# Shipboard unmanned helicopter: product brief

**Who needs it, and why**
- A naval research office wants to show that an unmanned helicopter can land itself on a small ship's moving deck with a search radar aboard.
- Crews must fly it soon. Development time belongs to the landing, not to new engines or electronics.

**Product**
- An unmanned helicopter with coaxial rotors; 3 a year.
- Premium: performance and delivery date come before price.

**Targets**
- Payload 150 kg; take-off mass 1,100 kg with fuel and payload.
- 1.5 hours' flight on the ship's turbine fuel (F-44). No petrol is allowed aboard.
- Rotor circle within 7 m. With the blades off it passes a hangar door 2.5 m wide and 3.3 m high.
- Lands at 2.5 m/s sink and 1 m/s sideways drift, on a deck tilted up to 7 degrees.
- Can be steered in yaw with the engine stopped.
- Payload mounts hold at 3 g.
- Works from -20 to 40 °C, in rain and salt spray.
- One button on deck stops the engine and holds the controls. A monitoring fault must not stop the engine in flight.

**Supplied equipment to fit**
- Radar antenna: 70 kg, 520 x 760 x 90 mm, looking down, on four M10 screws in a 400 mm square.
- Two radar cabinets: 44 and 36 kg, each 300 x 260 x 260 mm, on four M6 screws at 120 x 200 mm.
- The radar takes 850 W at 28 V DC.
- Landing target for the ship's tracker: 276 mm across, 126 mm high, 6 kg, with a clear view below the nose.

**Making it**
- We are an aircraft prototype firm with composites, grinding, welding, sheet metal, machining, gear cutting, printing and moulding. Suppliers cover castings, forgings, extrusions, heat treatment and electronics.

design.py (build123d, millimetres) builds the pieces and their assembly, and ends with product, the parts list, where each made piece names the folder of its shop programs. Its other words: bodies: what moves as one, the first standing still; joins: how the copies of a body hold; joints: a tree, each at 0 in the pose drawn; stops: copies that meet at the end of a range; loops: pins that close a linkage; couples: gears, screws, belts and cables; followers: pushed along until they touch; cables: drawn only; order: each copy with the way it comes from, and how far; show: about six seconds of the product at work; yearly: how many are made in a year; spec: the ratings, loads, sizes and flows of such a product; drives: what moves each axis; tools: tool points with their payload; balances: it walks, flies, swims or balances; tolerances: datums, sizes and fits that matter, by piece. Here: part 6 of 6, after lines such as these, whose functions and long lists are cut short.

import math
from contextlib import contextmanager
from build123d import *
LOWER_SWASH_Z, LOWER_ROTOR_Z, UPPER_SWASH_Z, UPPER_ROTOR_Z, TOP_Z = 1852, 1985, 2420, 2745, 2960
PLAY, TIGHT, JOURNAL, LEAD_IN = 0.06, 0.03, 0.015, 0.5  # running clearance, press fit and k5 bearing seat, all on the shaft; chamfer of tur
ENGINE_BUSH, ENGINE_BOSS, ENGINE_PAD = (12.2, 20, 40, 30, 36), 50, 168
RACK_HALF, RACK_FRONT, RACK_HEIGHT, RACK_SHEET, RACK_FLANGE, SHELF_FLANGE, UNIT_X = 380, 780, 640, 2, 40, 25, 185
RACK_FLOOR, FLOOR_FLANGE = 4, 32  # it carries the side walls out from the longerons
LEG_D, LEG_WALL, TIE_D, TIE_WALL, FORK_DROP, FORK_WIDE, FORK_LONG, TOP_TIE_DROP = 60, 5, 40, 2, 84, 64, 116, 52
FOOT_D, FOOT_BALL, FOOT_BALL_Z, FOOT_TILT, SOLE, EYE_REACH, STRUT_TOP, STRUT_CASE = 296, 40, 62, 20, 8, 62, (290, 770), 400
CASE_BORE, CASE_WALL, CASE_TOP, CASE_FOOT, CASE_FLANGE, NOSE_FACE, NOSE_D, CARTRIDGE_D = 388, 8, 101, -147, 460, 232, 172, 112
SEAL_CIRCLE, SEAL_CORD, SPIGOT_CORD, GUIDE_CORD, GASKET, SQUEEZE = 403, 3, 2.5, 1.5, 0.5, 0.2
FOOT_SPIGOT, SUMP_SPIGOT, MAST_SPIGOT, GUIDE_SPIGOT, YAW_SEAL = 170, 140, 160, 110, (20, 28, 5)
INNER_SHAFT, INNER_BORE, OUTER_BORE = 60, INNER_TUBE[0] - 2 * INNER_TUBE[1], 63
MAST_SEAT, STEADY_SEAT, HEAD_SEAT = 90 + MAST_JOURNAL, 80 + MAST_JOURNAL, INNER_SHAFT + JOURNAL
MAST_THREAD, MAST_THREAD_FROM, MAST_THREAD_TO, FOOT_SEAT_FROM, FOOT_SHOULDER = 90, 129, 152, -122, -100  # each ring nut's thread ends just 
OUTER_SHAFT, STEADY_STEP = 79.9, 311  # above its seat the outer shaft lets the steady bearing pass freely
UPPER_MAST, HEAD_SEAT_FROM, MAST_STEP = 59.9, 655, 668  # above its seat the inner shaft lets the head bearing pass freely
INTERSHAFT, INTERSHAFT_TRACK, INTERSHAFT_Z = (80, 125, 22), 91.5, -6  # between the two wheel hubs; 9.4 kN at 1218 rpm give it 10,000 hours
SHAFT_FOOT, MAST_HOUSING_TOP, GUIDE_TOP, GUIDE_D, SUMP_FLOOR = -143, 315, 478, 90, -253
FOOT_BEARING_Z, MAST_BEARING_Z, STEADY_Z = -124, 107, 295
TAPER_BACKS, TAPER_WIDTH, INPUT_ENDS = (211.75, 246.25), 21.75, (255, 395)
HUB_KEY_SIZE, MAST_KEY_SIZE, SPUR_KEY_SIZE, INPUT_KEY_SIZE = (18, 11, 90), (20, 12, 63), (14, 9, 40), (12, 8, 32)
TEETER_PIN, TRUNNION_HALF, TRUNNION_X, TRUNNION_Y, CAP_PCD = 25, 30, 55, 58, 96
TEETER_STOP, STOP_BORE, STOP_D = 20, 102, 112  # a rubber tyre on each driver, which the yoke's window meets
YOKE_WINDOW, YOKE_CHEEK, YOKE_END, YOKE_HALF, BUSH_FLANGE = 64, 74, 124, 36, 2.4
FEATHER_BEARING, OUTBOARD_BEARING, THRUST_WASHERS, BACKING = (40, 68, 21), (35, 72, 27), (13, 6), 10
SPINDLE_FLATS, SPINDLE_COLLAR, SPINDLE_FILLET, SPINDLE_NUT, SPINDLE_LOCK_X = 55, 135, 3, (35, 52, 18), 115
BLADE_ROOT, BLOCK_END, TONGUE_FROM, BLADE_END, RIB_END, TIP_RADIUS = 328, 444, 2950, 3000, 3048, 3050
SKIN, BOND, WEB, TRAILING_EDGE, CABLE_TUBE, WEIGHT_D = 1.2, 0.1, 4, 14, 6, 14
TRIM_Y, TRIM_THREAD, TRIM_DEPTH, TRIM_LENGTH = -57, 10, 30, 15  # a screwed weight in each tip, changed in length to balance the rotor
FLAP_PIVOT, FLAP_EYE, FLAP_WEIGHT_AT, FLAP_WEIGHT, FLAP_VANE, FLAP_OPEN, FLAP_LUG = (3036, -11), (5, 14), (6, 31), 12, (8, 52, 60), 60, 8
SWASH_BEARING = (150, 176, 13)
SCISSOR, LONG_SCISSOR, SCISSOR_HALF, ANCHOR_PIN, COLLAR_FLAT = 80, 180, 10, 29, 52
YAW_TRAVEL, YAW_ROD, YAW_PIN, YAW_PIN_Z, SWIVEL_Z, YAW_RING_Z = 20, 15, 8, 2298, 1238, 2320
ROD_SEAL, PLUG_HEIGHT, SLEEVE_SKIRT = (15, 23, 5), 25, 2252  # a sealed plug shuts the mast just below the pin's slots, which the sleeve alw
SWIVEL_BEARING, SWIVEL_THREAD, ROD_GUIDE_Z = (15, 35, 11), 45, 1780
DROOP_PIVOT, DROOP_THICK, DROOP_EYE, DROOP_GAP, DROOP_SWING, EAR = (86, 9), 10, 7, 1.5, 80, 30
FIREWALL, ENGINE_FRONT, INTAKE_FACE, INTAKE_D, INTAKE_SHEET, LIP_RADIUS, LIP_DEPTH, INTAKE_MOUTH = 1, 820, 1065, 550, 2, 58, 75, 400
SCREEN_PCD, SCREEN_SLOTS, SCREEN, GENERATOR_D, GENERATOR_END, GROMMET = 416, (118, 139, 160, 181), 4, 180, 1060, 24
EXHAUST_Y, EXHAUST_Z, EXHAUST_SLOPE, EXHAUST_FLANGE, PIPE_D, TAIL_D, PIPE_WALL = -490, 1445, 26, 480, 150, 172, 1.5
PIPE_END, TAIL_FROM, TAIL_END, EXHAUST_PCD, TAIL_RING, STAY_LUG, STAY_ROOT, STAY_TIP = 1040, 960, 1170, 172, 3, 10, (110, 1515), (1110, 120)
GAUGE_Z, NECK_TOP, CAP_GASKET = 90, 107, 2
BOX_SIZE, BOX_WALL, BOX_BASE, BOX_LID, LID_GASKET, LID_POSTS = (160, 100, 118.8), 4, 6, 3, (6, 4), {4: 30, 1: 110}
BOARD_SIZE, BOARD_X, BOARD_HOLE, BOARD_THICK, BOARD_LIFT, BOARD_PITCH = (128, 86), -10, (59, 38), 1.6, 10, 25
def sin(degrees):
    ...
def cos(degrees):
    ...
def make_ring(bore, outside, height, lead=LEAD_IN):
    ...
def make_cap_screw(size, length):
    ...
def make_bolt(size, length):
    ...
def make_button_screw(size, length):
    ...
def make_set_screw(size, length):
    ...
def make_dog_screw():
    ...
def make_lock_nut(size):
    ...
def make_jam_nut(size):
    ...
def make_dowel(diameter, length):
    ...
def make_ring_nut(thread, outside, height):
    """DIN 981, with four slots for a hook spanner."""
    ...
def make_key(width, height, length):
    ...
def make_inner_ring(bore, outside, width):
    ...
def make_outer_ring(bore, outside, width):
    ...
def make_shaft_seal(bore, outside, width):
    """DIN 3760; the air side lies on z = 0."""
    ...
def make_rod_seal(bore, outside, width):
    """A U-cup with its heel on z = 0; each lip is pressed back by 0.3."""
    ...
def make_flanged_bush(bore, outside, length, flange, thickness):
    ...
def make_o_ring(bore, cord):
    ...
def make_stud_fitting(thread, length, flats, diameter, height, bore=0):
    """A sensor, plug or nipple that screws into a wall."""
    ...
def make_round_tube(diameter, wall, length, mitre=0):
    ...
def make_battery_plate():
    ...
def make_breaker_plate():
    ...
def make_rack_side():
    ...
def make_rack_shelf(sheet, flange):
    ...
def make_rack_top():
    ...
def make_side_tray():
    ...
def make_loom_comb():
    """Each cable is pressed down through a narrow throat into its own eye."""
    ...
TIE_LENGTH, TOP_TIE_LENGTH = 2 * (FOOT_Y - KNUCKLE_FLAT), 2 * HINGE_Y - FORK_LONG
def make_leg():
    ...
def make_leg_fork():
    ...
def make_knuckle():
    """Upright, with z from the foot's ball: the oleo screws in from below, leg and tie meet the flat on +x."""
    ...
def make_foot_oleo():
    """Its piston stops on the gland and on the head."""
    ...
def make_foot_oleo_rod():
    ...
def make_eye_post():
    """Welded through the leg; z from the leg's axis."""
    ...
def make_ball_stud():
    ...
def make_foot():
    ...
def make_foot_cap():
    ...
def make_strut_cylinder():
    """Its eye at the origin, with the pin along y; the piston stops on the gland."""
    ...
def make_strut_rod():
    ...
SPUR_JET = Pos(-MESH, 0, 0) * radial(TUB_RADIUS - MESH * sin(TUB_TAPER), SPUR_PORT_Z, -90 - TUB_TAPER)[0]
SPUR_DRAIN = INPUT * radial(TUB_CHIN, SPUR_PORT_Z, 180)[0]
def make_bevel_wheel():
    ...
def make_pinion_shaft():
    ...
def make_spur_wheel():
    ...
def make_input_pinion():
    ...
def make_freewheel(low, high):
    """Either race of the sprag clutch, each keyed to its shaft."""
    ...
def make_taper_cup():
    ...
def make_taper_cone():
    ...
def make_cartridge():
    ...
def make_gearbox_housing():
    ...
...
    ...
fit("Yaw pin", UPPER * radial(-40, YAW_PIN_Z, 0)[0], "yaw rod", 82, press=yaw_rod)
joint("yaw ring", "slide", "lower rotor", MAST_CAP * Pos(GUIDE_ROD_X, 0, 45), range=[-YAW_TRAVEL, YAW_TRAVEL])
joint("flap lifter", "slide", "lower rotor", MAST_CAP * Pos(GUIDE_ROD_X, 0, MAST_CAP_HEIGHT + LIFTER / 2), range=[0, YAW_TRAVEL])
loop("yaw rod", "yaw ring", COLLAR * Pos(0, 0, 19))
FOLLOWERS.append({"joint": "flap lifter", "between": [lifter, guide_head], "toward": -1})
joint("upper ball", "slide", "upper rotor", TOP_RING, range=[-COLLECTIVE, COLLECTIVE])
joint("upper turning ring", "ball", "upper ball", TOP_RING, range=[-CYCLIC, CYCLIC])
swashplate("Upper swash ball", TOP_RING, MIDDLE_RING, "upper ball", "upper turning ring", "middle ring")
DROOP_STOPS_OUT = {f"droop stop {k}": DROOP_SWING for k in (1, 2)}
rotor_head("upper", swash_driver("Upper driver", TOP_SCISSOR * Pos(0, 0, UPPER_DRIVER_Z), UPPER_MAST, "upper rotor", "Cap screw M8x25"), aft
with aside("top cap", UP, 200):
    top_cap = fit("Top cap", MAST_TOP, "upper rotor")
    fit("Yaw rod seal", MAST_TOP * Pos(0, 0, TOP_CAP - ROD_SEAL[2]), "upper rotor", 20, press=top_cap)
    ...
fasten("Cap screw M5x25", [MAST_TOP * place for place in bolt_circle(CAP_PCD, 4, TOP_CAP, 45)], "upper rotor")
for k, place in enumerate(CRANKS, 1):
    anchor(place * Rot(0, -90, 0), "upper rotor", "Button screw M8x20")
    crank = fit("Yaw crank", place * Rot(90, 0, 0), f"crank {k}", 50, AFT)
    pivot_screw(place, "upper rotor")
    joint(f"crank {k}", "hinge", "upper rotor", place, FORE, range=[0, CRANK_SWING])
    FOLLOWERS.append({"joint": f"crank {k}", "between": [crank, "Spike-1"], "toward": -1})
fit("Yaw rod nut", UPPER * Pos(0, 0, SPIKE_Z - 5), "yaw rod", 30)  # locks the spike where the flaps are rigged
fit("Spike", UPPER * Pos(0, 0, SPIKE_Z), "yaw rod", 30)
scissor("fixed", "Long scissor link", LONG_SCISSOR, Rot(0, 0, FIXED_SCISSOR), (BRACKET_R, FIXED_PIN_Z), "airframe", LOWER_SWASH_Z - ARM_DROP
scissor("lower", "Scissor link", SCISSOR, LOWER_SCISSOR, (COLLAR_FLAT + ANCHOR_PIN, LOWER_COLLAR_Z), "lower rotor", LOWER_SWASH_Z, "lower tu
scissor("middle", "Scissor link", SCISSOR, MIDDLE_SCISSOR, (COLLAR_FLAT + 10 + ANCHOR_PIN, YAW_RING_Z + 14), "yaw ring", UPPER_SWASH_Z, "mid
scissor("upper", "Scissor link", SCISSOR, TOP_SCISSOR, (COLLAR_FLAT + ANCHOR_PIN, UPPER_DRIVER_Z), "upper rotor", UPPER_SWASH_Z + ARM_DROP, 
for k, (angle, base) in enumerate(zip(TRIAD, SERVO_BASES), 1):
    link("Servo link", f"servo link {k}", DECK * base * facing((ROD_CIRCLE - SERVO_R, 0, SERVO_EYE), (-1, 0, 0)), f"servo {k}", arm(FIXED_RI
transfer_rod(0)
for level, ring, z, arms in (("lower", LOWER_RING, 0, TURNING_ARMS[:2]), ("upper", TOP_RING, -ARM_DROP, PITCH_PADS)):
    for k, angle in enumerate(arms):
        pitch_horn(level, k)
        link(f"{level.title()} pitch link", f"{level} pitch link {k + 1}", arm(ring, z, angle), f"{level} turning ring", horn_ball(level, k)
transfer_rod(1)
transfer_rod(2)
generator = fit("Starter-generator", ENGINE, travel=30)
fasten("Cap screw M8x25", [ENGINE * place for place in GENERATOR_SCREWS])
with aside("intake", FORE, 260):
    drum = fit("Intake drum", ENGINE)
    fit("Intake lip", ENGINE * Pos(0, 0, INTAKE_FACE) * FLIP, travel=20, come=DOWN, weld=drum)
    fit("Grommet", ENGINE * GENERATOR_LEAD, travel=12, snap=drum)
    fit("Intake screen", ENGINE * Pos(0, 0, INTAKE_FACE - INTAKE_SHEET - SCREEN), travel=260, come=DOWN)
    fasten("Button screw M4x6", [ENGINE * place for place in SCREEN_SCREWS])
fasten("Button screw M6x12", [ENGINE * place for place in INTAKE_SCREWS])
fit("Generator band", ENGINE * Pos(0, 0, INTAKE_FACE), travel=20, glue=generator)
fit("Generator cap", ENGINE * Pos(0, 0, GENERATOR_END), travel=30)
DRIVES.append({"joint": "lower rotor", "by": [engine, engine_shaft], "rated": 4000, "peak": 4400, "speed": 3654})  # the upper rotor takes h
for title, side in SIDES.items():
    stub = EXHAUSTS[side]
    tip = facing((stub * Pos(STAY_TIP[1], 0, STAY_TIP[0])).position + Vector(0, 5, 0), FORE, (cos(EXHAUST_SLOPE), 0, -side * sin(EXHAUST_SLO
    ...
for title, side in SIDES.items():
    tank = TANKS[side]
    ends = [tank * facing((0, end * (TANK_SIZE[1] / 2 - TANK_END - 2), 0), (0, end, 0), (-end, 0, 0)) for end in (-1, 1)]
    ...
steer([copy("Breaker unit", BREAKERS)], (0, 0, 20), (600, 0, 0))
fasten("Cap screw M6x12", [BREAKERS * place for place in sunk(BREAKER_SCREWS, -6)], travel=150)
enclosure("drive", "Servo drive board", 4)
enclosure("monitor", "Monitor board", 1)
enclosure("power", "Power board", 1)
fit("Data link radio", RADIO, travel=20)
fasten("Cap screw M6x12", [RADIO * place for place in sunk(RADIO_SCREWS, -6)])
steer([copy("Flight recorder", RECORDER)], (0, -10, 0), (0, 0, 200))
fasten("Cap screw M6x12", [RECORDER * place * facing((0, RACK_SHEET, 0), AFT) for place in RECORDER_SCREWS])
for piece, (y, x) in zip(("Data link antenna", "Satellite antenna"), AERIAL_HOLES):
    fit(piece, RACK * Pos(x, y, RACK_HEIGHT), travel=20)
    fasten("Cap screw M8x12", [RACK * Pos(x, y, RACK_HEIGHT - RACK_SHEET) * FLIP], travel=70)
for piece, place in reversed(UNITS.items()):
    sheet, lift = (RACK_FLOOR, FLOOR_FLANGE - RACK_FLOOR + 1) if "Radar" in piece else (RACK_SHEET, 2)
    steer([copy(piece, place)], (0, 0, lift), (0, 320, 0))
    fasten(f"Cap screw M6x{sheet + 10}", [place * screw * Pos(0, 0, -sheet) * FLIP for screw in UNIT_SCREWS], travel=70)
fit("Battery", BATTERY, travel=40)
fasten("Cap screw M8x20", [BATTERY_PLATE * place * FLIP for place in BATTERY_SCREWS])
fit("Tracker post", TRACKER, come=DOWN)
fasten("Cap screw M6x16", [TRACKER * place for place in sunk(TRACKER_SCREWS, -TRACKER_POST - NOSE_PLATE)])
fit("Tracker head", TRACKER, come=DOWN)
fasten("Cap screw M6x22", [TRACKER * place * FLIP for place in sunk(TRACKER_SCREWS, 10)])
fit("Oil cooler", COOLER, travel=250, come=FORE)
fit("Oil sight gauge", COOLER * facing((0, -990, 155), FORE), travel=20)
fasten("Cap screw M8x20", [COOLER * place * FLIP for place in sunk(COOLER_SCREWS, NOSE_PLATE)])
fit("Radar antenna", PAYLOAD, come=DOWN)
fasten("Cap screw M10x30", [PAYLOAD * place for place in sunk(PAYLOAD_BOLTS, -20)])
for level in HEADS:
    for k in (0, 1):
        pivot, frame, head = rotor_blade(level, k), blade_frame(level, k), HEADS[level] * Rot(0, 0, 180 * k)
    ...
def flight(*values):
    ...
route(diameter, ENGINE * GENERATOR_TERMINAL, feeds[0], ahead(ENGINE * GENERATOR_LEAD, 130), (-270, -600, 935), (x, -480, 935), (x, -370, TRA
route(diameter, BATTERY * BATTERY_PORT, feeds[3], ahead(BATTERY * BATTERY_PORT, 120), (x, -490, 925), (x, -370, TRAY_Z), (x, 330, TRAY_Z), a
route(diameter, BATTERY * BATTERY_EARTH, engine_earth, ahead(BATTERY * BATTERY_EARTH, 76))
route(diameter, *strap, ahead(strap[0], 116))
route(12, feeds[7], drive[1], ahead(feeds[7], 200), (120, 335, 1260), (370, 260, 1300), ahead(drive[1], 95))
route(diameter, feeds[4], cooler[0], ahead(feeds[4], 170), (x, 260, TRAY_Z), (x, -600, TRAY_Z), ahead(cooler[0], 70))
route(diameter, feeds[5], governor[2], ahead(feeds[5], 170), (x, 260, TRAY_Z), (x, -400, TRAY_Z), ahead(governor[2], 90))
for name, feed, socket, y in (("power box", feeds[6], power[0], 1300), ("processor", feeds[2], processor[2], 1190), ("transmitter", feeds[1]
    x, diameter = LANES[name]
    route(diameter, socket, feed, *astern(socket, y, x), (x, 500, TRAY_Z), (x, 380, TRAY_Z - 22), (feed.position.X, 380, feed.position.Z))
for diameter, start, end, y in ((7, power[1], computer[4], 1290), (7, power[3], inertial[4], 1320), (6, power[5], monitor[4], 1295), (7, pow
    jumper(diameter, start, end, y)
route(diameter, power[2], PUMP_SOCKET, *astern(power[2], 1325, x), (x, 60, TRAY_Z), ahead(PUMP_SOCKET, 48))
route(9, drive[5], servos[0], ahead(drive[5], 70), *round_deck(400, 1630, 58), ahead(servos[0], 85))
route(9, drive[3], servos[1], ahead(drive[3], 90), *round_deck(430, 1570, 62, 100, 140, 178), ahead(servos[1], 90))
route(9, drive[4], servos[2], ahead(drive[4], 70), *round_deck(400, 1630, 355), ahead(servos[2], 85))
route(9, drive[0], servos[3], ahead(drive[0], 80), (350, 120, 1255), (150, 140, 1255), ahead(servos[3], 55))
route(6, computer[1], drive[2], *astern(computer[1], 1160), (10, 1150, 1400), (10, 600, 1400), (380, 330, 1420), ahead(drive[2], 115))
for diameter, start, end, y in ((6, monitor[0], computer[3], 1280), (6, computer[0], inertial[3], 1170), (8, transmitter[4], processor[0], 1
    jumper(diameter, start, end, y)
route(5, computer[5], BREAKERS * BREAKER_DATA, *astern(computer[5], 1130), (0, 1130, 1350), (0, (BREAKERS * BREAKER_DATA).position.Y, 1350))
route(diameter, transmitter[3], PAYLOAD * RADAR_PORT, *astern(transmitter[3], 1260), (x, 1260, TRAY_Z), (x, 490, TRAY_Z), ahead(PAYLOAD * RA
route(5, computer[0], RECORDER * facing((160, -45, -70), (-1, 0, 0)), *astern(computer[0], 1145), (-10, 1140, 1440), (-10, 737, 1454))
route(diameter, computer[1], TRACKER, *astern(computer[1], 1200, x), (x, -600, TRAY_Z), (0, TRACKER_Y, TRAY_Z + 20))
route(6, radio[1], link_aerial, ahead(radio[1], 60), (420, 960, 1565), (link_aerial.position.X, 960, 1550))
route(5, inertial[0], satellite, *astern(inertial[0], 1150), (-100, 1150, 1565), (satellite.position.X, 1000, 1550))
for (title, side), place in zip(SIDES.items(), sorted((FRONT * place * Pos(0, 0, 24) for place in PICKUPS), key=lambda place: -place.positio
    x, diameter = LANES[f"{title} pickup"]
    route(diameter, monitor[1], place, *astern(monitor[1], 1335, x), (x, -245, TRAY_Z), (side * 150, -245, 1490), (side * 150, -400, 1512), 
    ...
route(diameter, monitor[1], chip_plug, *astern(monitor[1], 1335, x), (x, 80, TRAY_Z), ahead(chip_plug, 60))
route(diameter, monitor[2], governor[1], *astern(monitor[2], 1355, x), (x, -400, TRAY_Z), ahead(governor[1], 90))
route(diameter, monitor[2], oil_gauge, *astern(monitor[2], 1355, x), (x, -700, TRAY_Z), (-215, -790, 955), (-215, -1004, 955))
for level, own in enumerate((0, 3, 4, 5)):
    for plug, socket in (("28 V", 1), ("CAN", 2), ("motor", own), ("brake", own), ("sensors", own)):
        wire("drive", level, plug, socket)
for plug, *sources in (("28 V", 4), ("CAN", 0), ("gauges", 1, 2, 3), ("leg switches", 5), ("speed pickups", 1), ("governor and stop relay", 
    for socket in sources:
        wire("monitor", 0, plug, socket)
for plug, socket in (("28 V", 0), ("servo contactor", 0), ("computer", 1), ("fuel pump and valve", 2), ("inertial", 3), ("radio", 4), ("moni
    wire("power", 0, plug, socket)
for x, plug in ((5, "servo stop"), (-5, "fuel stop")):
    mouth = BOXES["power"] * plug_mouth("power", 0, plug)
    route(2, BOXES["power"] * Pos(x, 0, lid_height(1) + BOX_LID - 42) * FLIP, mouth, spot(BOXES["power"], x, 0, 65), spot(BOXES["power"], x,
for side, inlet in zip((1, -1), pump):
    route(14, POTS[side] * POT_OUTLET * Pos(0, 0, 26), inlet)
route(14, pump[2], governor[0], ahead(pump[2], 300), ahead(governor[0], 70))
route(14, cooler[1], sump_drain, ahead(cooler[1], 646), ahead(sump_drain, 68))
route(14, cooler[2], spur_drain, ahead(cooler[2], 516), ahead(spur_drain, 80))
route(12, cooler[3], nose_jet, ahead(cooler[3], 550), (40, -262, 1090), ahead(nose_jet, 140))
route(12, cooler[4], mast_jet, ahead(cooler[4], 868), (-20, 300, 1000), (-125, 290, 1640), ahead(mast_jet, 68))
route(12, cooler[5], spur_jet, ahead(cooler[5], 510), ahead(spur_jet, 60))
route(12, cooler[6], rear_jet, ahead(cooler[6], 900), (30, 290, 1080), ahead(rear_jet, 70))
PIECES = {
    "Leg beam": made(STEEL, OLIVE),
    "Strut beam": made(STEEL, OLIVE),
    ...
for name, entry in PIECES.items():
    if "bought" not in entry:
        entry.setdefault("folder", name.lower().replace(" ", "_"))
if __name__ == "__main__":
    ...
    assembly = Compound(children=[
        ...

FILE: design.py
        *placed("Engine bush sleeve", make_ring(*ENGINE_BUSH[:2], ENGINE_BUSH[4], 0)),  # Engine bush sleeve
        *placed("Battery plate", make_battery_plate()),  # Battery plate
        *placed("Breaker plate", make_breaker_plate()),  # Breaker plate
        *placed("Rack side", make_rack_side()),  # Rack side
        *placed("Rack floor", make_rack_shelf(RACK_FLOOR, FLOOR_FLANGE)),  # Rack floor
        *placed("Rack shelf", make_rack_shelf(RACK_SHEET, SHELF_FLANGE)),  # Rack shelf
        *placed("Rack top", make_rack_top()),  # Rack top
        *placed("Side tray", make_side_tray()),  # Side tray
        *placed("Rack stay", make_round_tube(*STAYS["Rack stay"])),  # Rack stay
        *placed("Rack diagonal", make_round_tube(*STAYS["Rack diagonal"])),  # Rack diagonal
        *placed("Loom comb", make_loom_comb()),  # Loom comb
        *placed("Hinge bush", make_flanged_bush(16.1, 20, 15, 30, 2)),  # Hinge bush
        *placed("Port leg", make_leg()),  # Port leg
        *placed("Starboard leg", make_leg()),  # Starboard leg
        *placed("Port tie", make_round_tube(TIE_D, TIE_WALL, TIE_LENGTH)),  # Port tie
        *placed("Starboard tie", make_round_tube(TIE_D, TIE_WALL, TIE_LENGTH)),  # Starboard tie
        *placed("Port top tie", make_round_tube(LEG_D, LEG_WALL, TOP_TIE_LENGTH)),  # Port top tie
        *placed("Starboard top tie", make_round_tube(LEG_D, LEG_WALL, TOP_TIE_LENGTH)),  # Starboard top tie
        *placed("Port leg fork", make_leg_fork()),  # Port leg fork
        *placed("Starboard leg fork", make_leg_fork()),  # Starboard leg fork
        *placed("Port knuckle", make_knuckle()),  # Port knuckle
        *placed("Starboard knuckle", make_knuckle()),  # Starboard knuckle
        *placed("Port eye post", make_eye_post()),  # Port eye post
        *placed("Starboard eye post", make_eye_post()),  # Starboard eye post
        *placed("Ball stud", make_ball_stud()),  # Ball stud
        *placed("Foot", make_foot()),  # Foot
        *placed("Foot cap", make_foot_cap()),  # Foot cap
        *placed("Sole", make_ring(FOOT_D - 72, FOOT_D - 4, SOLE, 0)),  # Sole
        *placed("Damper strut", make_strut_cylinder()),  # Damper strut
        *placed("Damper strut rod", make_strut_rod()),  # Damper strut rod
        *placed("Foot oleo", make_foot_oleo()),  # Foot oleo
        *placed("Foot oleo rod", make_foot_oleo_rod()),  # Foot oleo rod
        *placed("Hinge bolt M16x140", make_bolt(16, 140)),  # Hinge bolt M16x140
        *placed("Strut bolt M12x70", make_bolt(12, 70)),  # Strut bolt M12x70
        *placed("Rod bolt M12x50", make_bolt(12, 50)),  # Rod bolt M12x50
        *placed("Gearbox housing", make_gearbox_housing()),  # Gearbox housing
        *placed("Gearbox cover", make_gearbox_cover()),  # Gearbox cover
        *placed("Mast housing", make_mast_housing()),  # Mast housing
        *placed("Swash guide", make_swash_guide()),  # Swash guide
        *placed("Foot housing", make_foot_housing()),  # Foot housing
        *placed("Sump", make_sump()),  # Sump
        *placed("Spur case", make_spur_case()),  # Spur case
        *placed("Spur cover", make_spur_cover()),  # Spur cover
        *placed("Pinion cartridge", make_cartridge()),  # Pinion cartridge
        *placed("Spur gasket", make_spur_gasket()),  # Spur gasket
        *placed("Pinion spacer", make_ring(50.2, 60, TAPER_BACKS[1] - TAPER_BACKS[0] + 3.5)),  # Pinion spacer
        *placed("Bevel wheel", make_bevel_wheel()),  # Bevel wheel
        *placed("Pinion shaft", make_pinion_shaft()),  # Pinion shaft
        *placed("Spur wheel", make_spur_wheel()),  # Spur wheel
        *placed("Input pinion", make_input_pinion()),  # Input pinion
        *placed("Lower wheel hub", make_lower_wheel_hub()),  # Lower wheel hub
        *placed("Upper wheel hub", make_upper_wheel_hub()),  # Upper wheel hub
        *placed("Outer shaft", make_outer_shaft()),  # Outer shaft
        *placed("Inner shaft", make_inner_shaft()),  # Inner shaft
        *placed("Mast bearing inner ring", make_inner_ring(90, 140, 24)),  # Mast bearing inner ring
        *placed("Mast bearing outer ring", make_outer_ring(90, 140, 24)),  # Mast bearing outer ring
        *placed("Steady bearing inner ring", make_inner_ring(80, 110, 16)),  # Steady bearing inner ring
        *placed("Steady bearing outer ring", make_outer_ring(80, 110, 16)),  # Steady bearing outer ring
        *placed("Intershaft bearing inner ring", make_ring(INTERSHAFT[0], INTERSHAFT_TRACK, INTERSHAFT[2])),  # Intershaft bearing inner ring
        *placed("Intershaft bearing outer ring", make_ring(INTERSHAFT_TRACK + PLAY, *INTERSHAFT[1:])),  # Intershaft bearing outer ring
        *placed("Input bearing inner ring", make_inner_ring(40, 80, 18)),  # Input bearing inner ring
        *placed("Input bearing outer ring", make_outer_ring(40, 80, 18)),  # Input bearing outer ring
        *placed("Pilot bearing inner ring", make_inner_ring(25, 52, 15)),  # Pilot bearing inner ring
        *placed("Pilot bearing outer ring", make_outer_ring(25, 52, 15)),  # Pilot bearing outer ring
        *placed("Pinion bearing inner ring", make_taper_cone()),  # Pinion bearing inner ring
        *placed("Pinion bearing outer ring", make_taper_cup()),  # Pinion bearing outer ring
        *placed("Freewheel outer race", make_freewheel(360, 396)),  # Freewheel outer race
        *placed("Freewheel inner race", make_freewheel(396, 432)),  # Freewheel inner race
        *placed("Mast ring nut", make_ring_nut(90, 120, 16)),  # Mast ring nut
        *placed("Pinion ring nut", make_ring_nut(45, 65, 10)),  # Pinion ring nut
        *placed("Inner shaft key", make_key(*HUB_KEY_SIZE)),  # Inner shaft key
        *placed("Outer shaft key", make_key(*MAST_KEY_SIZE)),  # Outer shaft key
        *placed("Spur wheel key", make_key(*SPUR_KEY_SIZE)),  # Spur wheel key
        *placed("Freewheel key", make_key(*INPUT_KEY_SIZE)),  # Freewheel key
        *placed("Mast seal", make_shaft_seal(OUTER_SHAFT, 100, 10)),  # Mast seal
        *placed("Input seal", make_shaft_seal(40, 62, 7)),  # Input seal
        *placed("Yaw ram seal", make_rod_seal(*YAW_SEAL)),  # Yaw ram seal
        *placed("Yaw rod seal", make_rod_seal(*ROD_SEAL)),  # Yaw rod seal
        *placed("Mast plug", make_mast_plug()),  # Mast plug
        *placed("Cover O-ring", make_o_ring(SEAL_CIRCLE - SEAL_CORD, SEAL_CORD)),  # Cover O-ring
        *placed("Foot O-ring", make_o_ring(FOOT_SPIGOT, SPIGOT_CORD)),  # Foot O-ring
        *placed("Sump O-ring", make_o_ring(SUMP_SPIGOT, SPIGOT_CORD)),  # Sump O-ring
        *placed("Cartridge O-ring", make_o_ring(CARTRIDGE_D, SPIGOT_CORD)),  # Cartridge O-ring
        *placed("Mast O-ring", make_o_ring(MAST_SPIGOT, SPIGOT_CORD)),  # Mast O-ring
        *placed("Guide O-ring", make_o_ring(GUIDE_SPIGOT, GUIDE_CORD)),  # Guide O-ring
        *placed("Bonded seal", make_ring(8.7, 14, 1, 0)),  # Bonded seal
        *placed("Speed pickup", make_stud_fitting(12, 41, 17, 15, 24)),  # Speed pickup
        *placed("Oil jet", make_stud_fitting(12, 12, 17, 13, 24, 2.5)),  # Oil jet
        *placed("Hose nipple", make_stud_fitting(16, 12, 22, 17, 26, 10)),  # Hose nipple
        *placed("Chip plug", make_stud_fitting(16, 12, 22, 18, 22)),  # Chip plug
        *placed("Breather", make_stud_fitting(16, 12, 22, 21, 60)),  # Breather
        *placed("Lower trunnion", make_trunnion(OUTER_SHAFT)),  # Lower trunnion
        *placed("Upper trunnion", make_trunnion(UPPER_MAST)),  # Upper trunnion
        *placed("Lower teeter pin", make_teeter_pin(OUTER_BORE)),  # Lower teeter pin
        *placed("Upper teeter pin", make_teeter_pin(INNER_BORE)),  # Upper teeter pin
        *placed("Teeter bush", make_flanged_bush(TEETER_PIN + TIGHT + PLAY, 30, 13, 40, BUSH_FLANGE)),  # Teeter bush
        *placed("Hub yoke", make_yoke()),  # Hub yoke
        *placed("Spindle", make_spindle()),  # Spindle
        *placed("Abutment ring", make_abutment_ring()),  # Abutment ring
        *placed("Backing ring", make_backing_ring()),  # Backing ring
        *placed("Blade grip", make_grip()),  # Blade grip
        *placed("Blade fork", make_blade_fork()),  # Blade fork
        *placed("Pitch horn", make_pitch_horn()),  # Pitch horn
        *placed("Feather bearing inner ring", make_inner_ring(*FEATHER_BEARING)),  # Feather bearing inner ring
        *placed("Feather bearing outer ring", make_outer_ring(*FEATHER_BEARING)),  # Feather bearing outer ring
        *placed("Thrust bearing housing washer", make_thrust_washer(42, 68, THRUST_WASHERS[0])),  # Thrust bearing housing washer
        *placed("Thrust bearing shaft washer", make_thrust_washer(40, 68, THRUST_WASHERS[1])),  # Thrust bearing shaft washer
        *placed("Outboard bearing inner ring", make_inner_ring(*OUTBOARD_BEARING)),  # Outboard bearing inner ring
        *placed("Outboard bearing outer ring", make_outer_ring(*OUTBOARD_BEARING)),  # Outboard bearing outer ring
        *placed("Spindle nut", make_ring_nut(*SPINDLE_NUT)),  # Spindle nut
        *placed("Mast cap", make_mast_cap()),  # Mast cap
        *placed("Head bearing inner ring", make_inner_ring(60, 78, 10)),  # Head bearing inner ring
        *placed("Head bearing outer ring", make_outer_ring(60, 78, 10)),  # Head bearing outer ring
        *placed("Intershaft seal", make_shaft_seal(UPPER_MAST, 80, 8)),  # Intershaft seal
        *placed("Teeter stop", make_ring(STOP_BORE, STOP_D, TEETER_STOP, 0)),  # Teeter stop
        *placed("Lower rotor blade", make_blade(-1)),  # Lower rotor blade
        *placed("Upper rotor blade", make_blade(1)),  # Upper rotor blade
        *placed("Lower foam core", make_blade_core(-1)),  # Lower foam core
        *placed("Upper foam core", make_blade_core(1)),  # Upper foam core
        *placed("Lower foam filler", make_blade_filler(-1)),  # Lower foam filler
        *placed("Upper foam filler", make_blade_filler(1)),  # Upper foam filler
        *placed("Root block", make_root_block()),  # Root block
        *placed("Nose weight", make_nose_weight()),  # Nose weight
        *placed("Cable tube", make_ring(CABLE_TUBE - 2, CABLE_TUBE, TONGUE_FROM - BLOCK_END, 0)),  # Cable tube
        *placed("Tip rib", make_tip_rib()),  # Tip rib
        *placed("Tip flap", make_tip_flap()),  # Tip flap
        *placed("Trim weight", make_set_screw(TRIM_THREAD, TRIM_LENGTH)),  # Trim weight
        *placed("Flap weight", make_dowel(FLAP_WEIGHT + 0.04, FLAP_LUG)),  # Flap weight
        *placed("Blade bolt M20x100", make_bolt(20, 100)),  # Blade bolt M20x100
        *placed("Lower swash ball", make_swash_ball(GUIDE_D)),  # Lower swash ball
        *placed("Upper swash ball", make_swash_ball(UPPER_MAST + PLAY)),  # Upper swash ball
        *placed("Swash seat", make_swash_seat()),  # Swash seat
        *placed("Swash inner ring", make_swash_inner_ring()),  # Swash inner ring
        *placed("Swash outer ring", make_swash_outer_ring()),  # Swash outer ring
        *placed("Inner clamp ring", make_inner_clamp()),  # Inner clamp ring
        *placed("Outer clamp ring", make_outer_clamp()),  # Outer clamp ring
        *placed("Swash bearing inner ring", make_inner_ring(*SWASH_BEARING)),  # Swash bearing inner ring
        *placed("Swash bearing outer ring", make_outer_ring(*SWASH_BEARING)),  # Swash bearing outer ring
        *placed("Rod end", make_rod_end()),  # Rod end
        *placed("Rod end ball", make_rod_end_ball()),  # Rod end ball
        *placed("Fine rod end", make_rod_end()),  # Fine rod end
        *placed("Fine rod end ball", make_rod_end_ball()),  # Fine rod end ball
        *placed("Lower pitch link", make_pitch_link(LINKS["Lower pitch link"])),  # Lower pitch link
        *placed("Upper pitch link", make_pitch_link(LINKS["Upper pitch link"])),  # Upper pitch link
        *placed("Transfer rod", make_link(LINKS["Transfer rod"])),  # Transfer rod
        *placed("Servo link", make_link(LINKS["Servo link"])),  # Servo link
        *placed("Scissor link", make_scissor_link(SCISSOR, 30)),  # Scissor link
        *placed("Long scissor link", make_scissor_link(LONG_SCISSOR, 52)),  # Long scissor link
        *placed("Scissor anchor", make_scissor_anchor()),  # Scissor anchor
        *placed("Scissor bracket", make_scissor_bracket()),  # Scissor bracket
        *placed("Shoulder screw", make_shoulder_screw()),  # Shoulder screw
        *placed("Lower driver", make_lower_driver()),  # Lower driver
        *placed("Upper driver", make_upper_driver()),  # Upper driver
        *placed("Dog point screw", make_dog_screw()),  # Dog point screw
        *placed("Swash servo", make_swash_servo()),  # Swash servo
        *placed("Swash servo ram", make_swash_servo_ram()),  # Swash servo ram
        *placed("Yaw servo", make_yaw_servo()),  # Yaw servo
        *placed("Yaw servo ram", make_yaw_servo_ram()),  # Yaw servo ram
        *placed("Yaw rod", make_yaw_rod()),  # Yaw rod
        *placed("Yaw rod nut", make_ring_nut(YAW_ROD, 25, 5)),  # Yaw rod nut
        *placed("Swivel bearing inner ring", make_inner_ring(*SWIVEL_BEARING)),  # Swivel bearing inner ring
        *placed("Swivel bearing outer ring", make_outer_ring(*SWIVEL_BEARING)),  # Swivel bearing outer ring
        *placed("Swivel cup", make_swivel_cup()),  # Swivel cup
        *placed("Swivel cap", make_swivel_cap()),  # Swivel cap
        *placed("Yaw rod guide", make_ring(YAW_ROD + PLAY, INNER_BORE - 1, 20)),  # Yaw rod guide
        *placed("Yaw pin", make_dowel(YAW_PIN, 80)),  # Yaw pin
        *placed("Yaw sleeve", make_yaw_sleeve()),  # Yaw sleeve
        *placed("Yaw ring", make_yaw_ring()),  # Yaw ring
        *placed("Collar bearing inner ring", make_inner_ring(70, 90, 10)),  # Collar bearing inner ring
        *placed("Collar bearing outer ring", make_outer_ring(70, 90, 10)),  # Collar bearing outer ring
        *placed("Guide rod", make_guide_rod()),  # Guide rod
        *placed("Guide head", make_guide_head()),  # Guide head
        *placed("Flap lifter", make_flap_lifter()),  # Flap lifter
        *placed("Top cap", make_top_cap()),  # Top cap
        *placed("Yaw crank", make_yaw_crank()),  # Yaw crank
        *placed("Droop stop", make_droop_stop()),  # Droop stop
        *placed("Droop stop pin", make_dowel(6, EAR)),  # Droop stop pin
        *placed("Cable adjuster", make_stud_fitting(6, 20, 8, 7, 10, 2.8)),  # Cable adjuster
        *placed("Spike", make_spike()),  # Spike
        *placed("Turboshaft engine", make_engine()),  # Turboshaft engine
        *placed("Turboshaft output shaft", make_engine_shaft()),  # Turboshaft output shaft
        *placed("Starter-generator", make_generator()),  # Starter-generator
        *placed("Generator band", make_generator_band()),  # Generator band
        *placed("Generator cap", make_generator_cap()),  # Generator cap
        *placed("Intake lip", make_intake_lip()),  # Intake lip
        *placed("Intake drum", make_intake_drum()),  # Intake drum
        *placed("Intake screen", make_intake_screen()),  # Intake screen
        *placed("Grommet", make_grommet()),  # Grommet
        *placed("Firewall", make_firewall()),  # Firewall
        *placed("Exhaust flange", make_exhaust_flange()),  # Exhaust flange
        *placed("Exhaust pipe", make_round_tube(PIPE_D, PIPE_WALL, PIPE_END - EXHAUST_FLANGE)),  # Exhaust pipe
        *placed("Exhaust tail", make_exhaust_tail()),  # Exhaust tail
        *placed("Tail ring", make_tail_ring(tab=True)),  # Tail ring
        *placed("Tail steady", make_tail_ring()),  # Tail steady
        *placed("Stay lug", make_stay_lug()),  # Stay lug
        *placed("Exhaust stay", make_link(LINKS["Exhaust stay"])),  # Exhaust stay
        *placed("Port tank shell", make_tank_shell(1)),  # Port tank shell
        *placed("Starboard tank shell", make_tank_shell(-1)),  # Starboard tank shell
        *placed("Tank front", make_tank_end(gauge=True)),  # Tank front
        *placed("Tank back", make_tank_end()),  # Tank back
        *placed("Tank boss", make_tank_boss()),  # Tank boss
        *placed("Tank angle", make_tank_angle()),  # Tank angle
        *placed("Tank baffle", make_tank_baffle()),  # Tank baffle
        *placed("Tank pot", make_tank_pot()),  # Tank pot
        *placed("Drain valve", make_stud_fitting(12, 12, 17, 10, 16)),  # Drain valve
        *placed("Shield post", make_shield_post()),  # Shield post
        *placed("Heat shield", make_heat_shield()),  # Heat shield
        *placed("Filler neck", make_filler_neck()),  # Filler neck
        *placed("Filler cap", make_filler_cap()),  # Filler cap
        *placed("Filler gasket", make_ring(42, 53.5, CAP_GASKET, 0)),  # Filler gasket
        *placed("Vent pipe", make_vent_pipe()),  # Vent pipe
        *placed("Fuel gauge", make_fuel_gauge()),  # Fuel gauge
        *placed("Fuel", make_fuel()),  # Fuel
        *placed("Box base", make_box_base()),  # Box base
        *placed("Box wall", make_box_wall()),  # Box wall
        *placed("Box lid", make_box_lid()),  # Box lid
        *placed("Power box lid", make_box_lid(True)),  # Power box lid
        *placed("Lid gasket", make_lid_gasket()),  # Lid gasket
        *placed("Servo drive board", make_board()),  # Servo drive board
        *placed("Power board", make_board()),  # Power board
        *placed("Monitor board", make_board()),  # Monitor board
        *placed("Short standoff", make_standoff(BOARD_LIFT)),  # Short standoff
        *placed("Stack standoff", make_standoff(BOARD_PITCH)),  # Stack standoff
        *placed("Lid standoff", make_standoff(LID_POSTS[4])),  # Lid standoff
        *placed("Long standoff", make_standoff(LID_POSTS[1])),  # Long standoff
        *placed("Emergency stop button", make_stop_button()),  # Emergency stop button
        *placed("Stop button nut", make_ring_nut(22, 30, 5)),  # Stop button nut
        *placed("Connector", make_connector()),  # Connector
        *placed("Radar transmitter", make_rack_unit(260)),  # Radar transmitter
        *placed("Radar processor", make_rack_unit(260)),  # Radar processor
        *placed("Radar antenna", make_radar()),  # Radar antenna

        *placed("Flight computer", make_rack_unit(260, COMPUTER_PORTS)),  # Flight computer
        *placed("Inertial unit", make_rack_unit(260)),  # Inertial unit
        *placed("Data link radio", make_radio()),  # Data link radio
        *placed("Flight recorder", make_recorder()),  # Flight recorder
        *placed("Satellite antenna", make_aerial(90, 70)),  # Satellite antenna
        *placed("Data link antenna", make_aerial(70, 120)),  # Data link antenna
        *placed("Battery", make_battery()),  # Battery
        *placed("Breaker unit", make_breaker_unit()),  # Breaker unit
        *placed("Oil cooler", make_oil_cooler()),  # Oil cooler
        *placed("Oil sight gauge", make_fuel_gauge()),  # Oil sight gauge
        *placed("Fuel pump and valve", make_fuel_pump()),  # Fuel pump and valve
        *placed("Tracker post", make_tracker_post()),  # Tracker post
        *placed("Tracker head", make_tracker_head()),  # Tracker head
        *placed("Bolt M8x100", make_bolt(8, 100)),  # Bolt M8x100
        *placed("Bolt M6x16, safety wire", make_bolt(6, 16)),  # Bolt M6x16, safety wire
        *placed("Bolt M8x30, safety wire", make_bolt(8, 30)),  # Bolt M8x30, safety wire
        *placed("Bolt M12x60, thread lock", make_bolt(12, 60)),  # Bolt M12x60, thread lock
        *placed("Button screw M3x8, thread lock", make_button_screw(3, 8)),  # Button screw M3x8, thread lock
        *placed("Button screw M4x6, thread lock", make_button_screw(4, 6)),  # Button screw M4x6, thread lock
        *placed("Button screw M6x10, thread lock", make_button_screw(6, 10)),  # Button screw M6x10, thread lock
        *placed("Button screw M6x12, thread lock", make_button_screw(6, 12)),  # Button screw M6x12, thread lock
        *placed("Button screw M6x20, thread lock", make_button_screw(6, 20)),  # Button screw M6x20, thread lock
        *placed("Button screw M8x20, thread lock", make_button_screw(8, 20)),  # Button screw M8x20, thread lock
        *placed("Cap screw M5x16, thread lock", make_cap_screw(5, 16)),  # Cap screw M5x16, thread lock
        *placed("Cap screw M5x25, thread lock", make_cap_screw(5, 25)),  # Cap screw M5x25, thread lock
        *placed("Cap screw M5x30, thread lock", make_cap_screw(5, 30)),  # Cap screw M5x30, thread lock
        *placed("Cap screw M6x12, thread lock", make_cap_screw(6, 12)),  # Cap screw M6x12, thread lock
        *placed("Cap screw M6x14, thread lock", make_cap_screw(6, 14)),  # Cap screw M6x14, thread lock
        *placed("Cap screw M6x16, thread lock", make_cap_screw(6, 16)),  # Cap screw M6x16, thread lock
        *placed("Cap screw M6x22, thread lock", make_cap_screw(6, 22)),  # Cap screw M6x22, thread lock
        *placed("Cap screw M6x25, thread lock", make_cap_screw(6, 25)),  # Cap screw M6x25, thread lock
        *placed("Cap screw M6x40, thread lock", make_cap_screw(6, 40)),  # Cap screw M6x40, thread lock
        *placed("Cap screw M8x12, thread lock", make_cap_screw(8, 12)),  # Cap screw M8x12, thread lock
        *placed("Cap screw M8x20, thread lock", make_cap_screw(8, 20)),  # Cap screw M8x20, thread lock
        *placed("Cap screw M8x25, thread lock", make_cap_screw(8, 25)),  # Cap screw M8x25, thread lock
        *placed("Cap screw M8x35, thread lock", make_cap_screw(8, 35)),  # Cap screw M8x35, thread lock
        *placed("Cap screw M8x40, thread lock", make_cap_screw(8, 40)),  # Cap screw M8x40, thread lock
        *placed("Cap screw M10x30, thread lock", make_cap_screw(10, 30)),  # Cap screw M10x30, thread lock
        *placed("Cap screw M10x40, thread lock", make_cap_screw(10, 40)),  # Cap screw M10x40, thread lock
        *placed("Cap screw M12x25, thread lock", make_cap_screw(12, 25)),  # Cap screw M12x25, thread lock
        *placed("Cap screw M16x50, thread lock", make_cap_screw(16, 50)),  # Cap screw M16x50, thread lock
        *placed("Dowel 4x8", make_dowel(4, 8)),  # Dowel 4x8
        *placed("Dowel 4x20", make_dowel(4, 20)),  # Dowel 4x20
        *placed("Dowel 5x20", make_dowel(5, 20)),  # Dowel 5x20
        *placed("Dowel 6x20", make_dowel(6, 20)),  # Dowel 6x20
        *placed("Jam nut M6", make_jam_nut(6)),  # Jam nut M6
        *placed("Jam nut M8", make_jam_nut(8)),  # Jam nut M8
        *placed("Jam nut M8x1", make_jam_nut(8)),  # Jam nut M8x1
        *placed("Lock nut M8", make_lock_nut(8)),  # Lock nut M8
        *placed("Lock nut M12", make_lock_nut(12)),  # Lock nut M12
        *placed("Lock nut M16", make_lock_nut(16)),  # Lock nut M16
        *placed("Lock nut M20", make_lock_nut(20)),  # Lock nut M20
        *placed("Set screw M6x16, thread lock", make_set_screw(6, 16)),  # Set screw M6x16, thread lock
        *placed("Set screw M8x12, thread lock", make_set_screw(8, 12)),  # Set screw M8x12, thread lock
    ])

product = {
    "name": "Coaxial rotor unmanned helicopter",
    "yearly": 3,  # a demonstrator, built in twos and threes
    "pieces": {**PIECES, **STANDARD},
    "bodies": BODIES,
    "joins": JOINS,
    "joints": JOINTS,
    "loops": LOOPS,
    "couples": COUPLES,
    "followers": FOLLOWERS,
    "stops": STOPS,
    "drives": DRIVES,
    "tools": [{"on": "Payload plate-1", "at": spot(PAYLOAD, 0, 0, 0), "payload_kg": 150}],
    "balances": True,
    # Rails. 28 V main bus: starter-generator 150 A and battery 24 V 22 Ah (fused), joined in the breaker unit (single cores of 70 and 50 mm2, d 16 and d 14).
    #   Its return: the starter-generator is earthed through its flange and the breaker unit through its feet; two earth leads of 50 mm2 (d 14)
    #   join the battery's negative terminal to the engine, and the engine to the frame. All other cables hold their own return.
    #   28 V servo bus, 45 A peak: from the breaker unit's servo contactor to the drive box (d 12).
    #   28 V avionics bus, 12.4 A: from the breaker unit to the power board (d 9), which fuses each load: computer with recorder and tracker
    #   4.2 A on 7 A, inertial unit 2.5 A on 5 A, radio 2.2 A on 4 A, fuel pump and valve 2.9 A on 5 A, monitor and servo contactor each on 1 A.
    #   28 V radar, 22 A and 9 A (d 10, d 8), oil pump and fan, 4.3 A (d 7), and the engine's igniter and governor (d 7): each on a breaker of its own.
    #   5 V, under 0.5 A: made on each board from its 28 V.
    # Drivers. Servos 1 to 3 and the yaw servo: one servo drive board each, three half bridges of 11 A, a brake output of 0.5 A and
    #   inputs for Hall sensors and both position encoders, all in one cable (d 9). Fuel pump and shut-off valve: the power
    #   board (d 6). Starter, igniter and oil fan: the breaker unit's contactors, which the flight computer works over CAN (d 5).
    # Inputs, on the monitor board. Two speed pickups and the chip plug (d 5), engine governor (d 7), oil gauge and two fuel gauges
    #   (d 5), the weight-on-feet switches of the four oleos (d 4). Flight computer: CAN to the drive box, monitor, inertial unit, radar processor,
    #   breaker unit, recorder and tracker (d 5 and d 6), and a data cable to the radio (d 6).
    # Stop. The button on the power box has one contact in the fuel valve's feed and one in that of the servo contactor's coil (which shares the
    #   avionics cable): the engine stops and the servos' brakes fall in. The monitor can stop only the fuel, by pulling in the stop relay, and a gate
    #   lets it do so only while two diagonal feet bear weight. A reset, a blown monitor fuse or an open wire leaves engine and servos running.
    "cables": CABLES,
    "order": ORDER,
    "tolerances": {
        "Lower wheel hub": {"features": [ring_seat(MAST_SEAT, (FOOT_SEAT_FROM + FOOT_SHOULDER) / 2)]},
        "Outer shaft": {"features": [ring_seat(MAST_SEAT, (MAST_BEARING_Z + MAST_THREAD_FROM) / 2), ring_seat(STEADY_SEAT, (STEADY_Z + STEADY_STEP) / 2)]},
        "Inner shaft": {"features": [ring_seat(HEAD_SEAT, (HEAD_SEAT_FROM + MAST_STEP) / 2)]},
    },
    "show": [
        {"move": flight(180, -14, -14, -14, 0) | DROOP_STOPS_OUT, "seconds": 1},  # run-up at flat pitch
        {"move": flight(270, 14, 14, 14, YAW_TRAVEL), "seconds": 0.9},  # full collective, lower flaps open
        {"move": flight(360, 0, 14, -14, -YAW_TRAVEL), "seconds": 0.9},  # roll, upper flaps open
        {"move": flight(450, 20, -2, -2, 0), "seconds": 0.7},  # nose down
        {"move": flight(1080, 20, -2, -2, 0), "seconds": 3, "steady": True},
    ],
    "spec": {
        "grams": 1100000, "size": [None, None, TOP_Z], "volts": 28, "use": "vehicle, outdoor", "rpm": 609,
        "loads": [{"on": "Radar antenna-1", "newtons": 4400, "way": DOWN}],  # the whole payload at 3 g
        "flows": [
            {"of": "oil", "bar": 0.1, "in": spot(FRONT * SPUR_JET, 0, 0, 20), "out": spot(FRONT * SPUR_DRAIN, 0, 0, 22), "bore": 2},
            {"of": "air", "in": spot(ENGINE, SCREEN_SLOTS[1] * cos(20), SCREEN_SLOTS[1] * sin(20), INTAKE_FACE - 4), "out": spot(ENGINE, 150, 0, ENGINE_FRONT - 30), "bore": 15},
        ],
    },
}
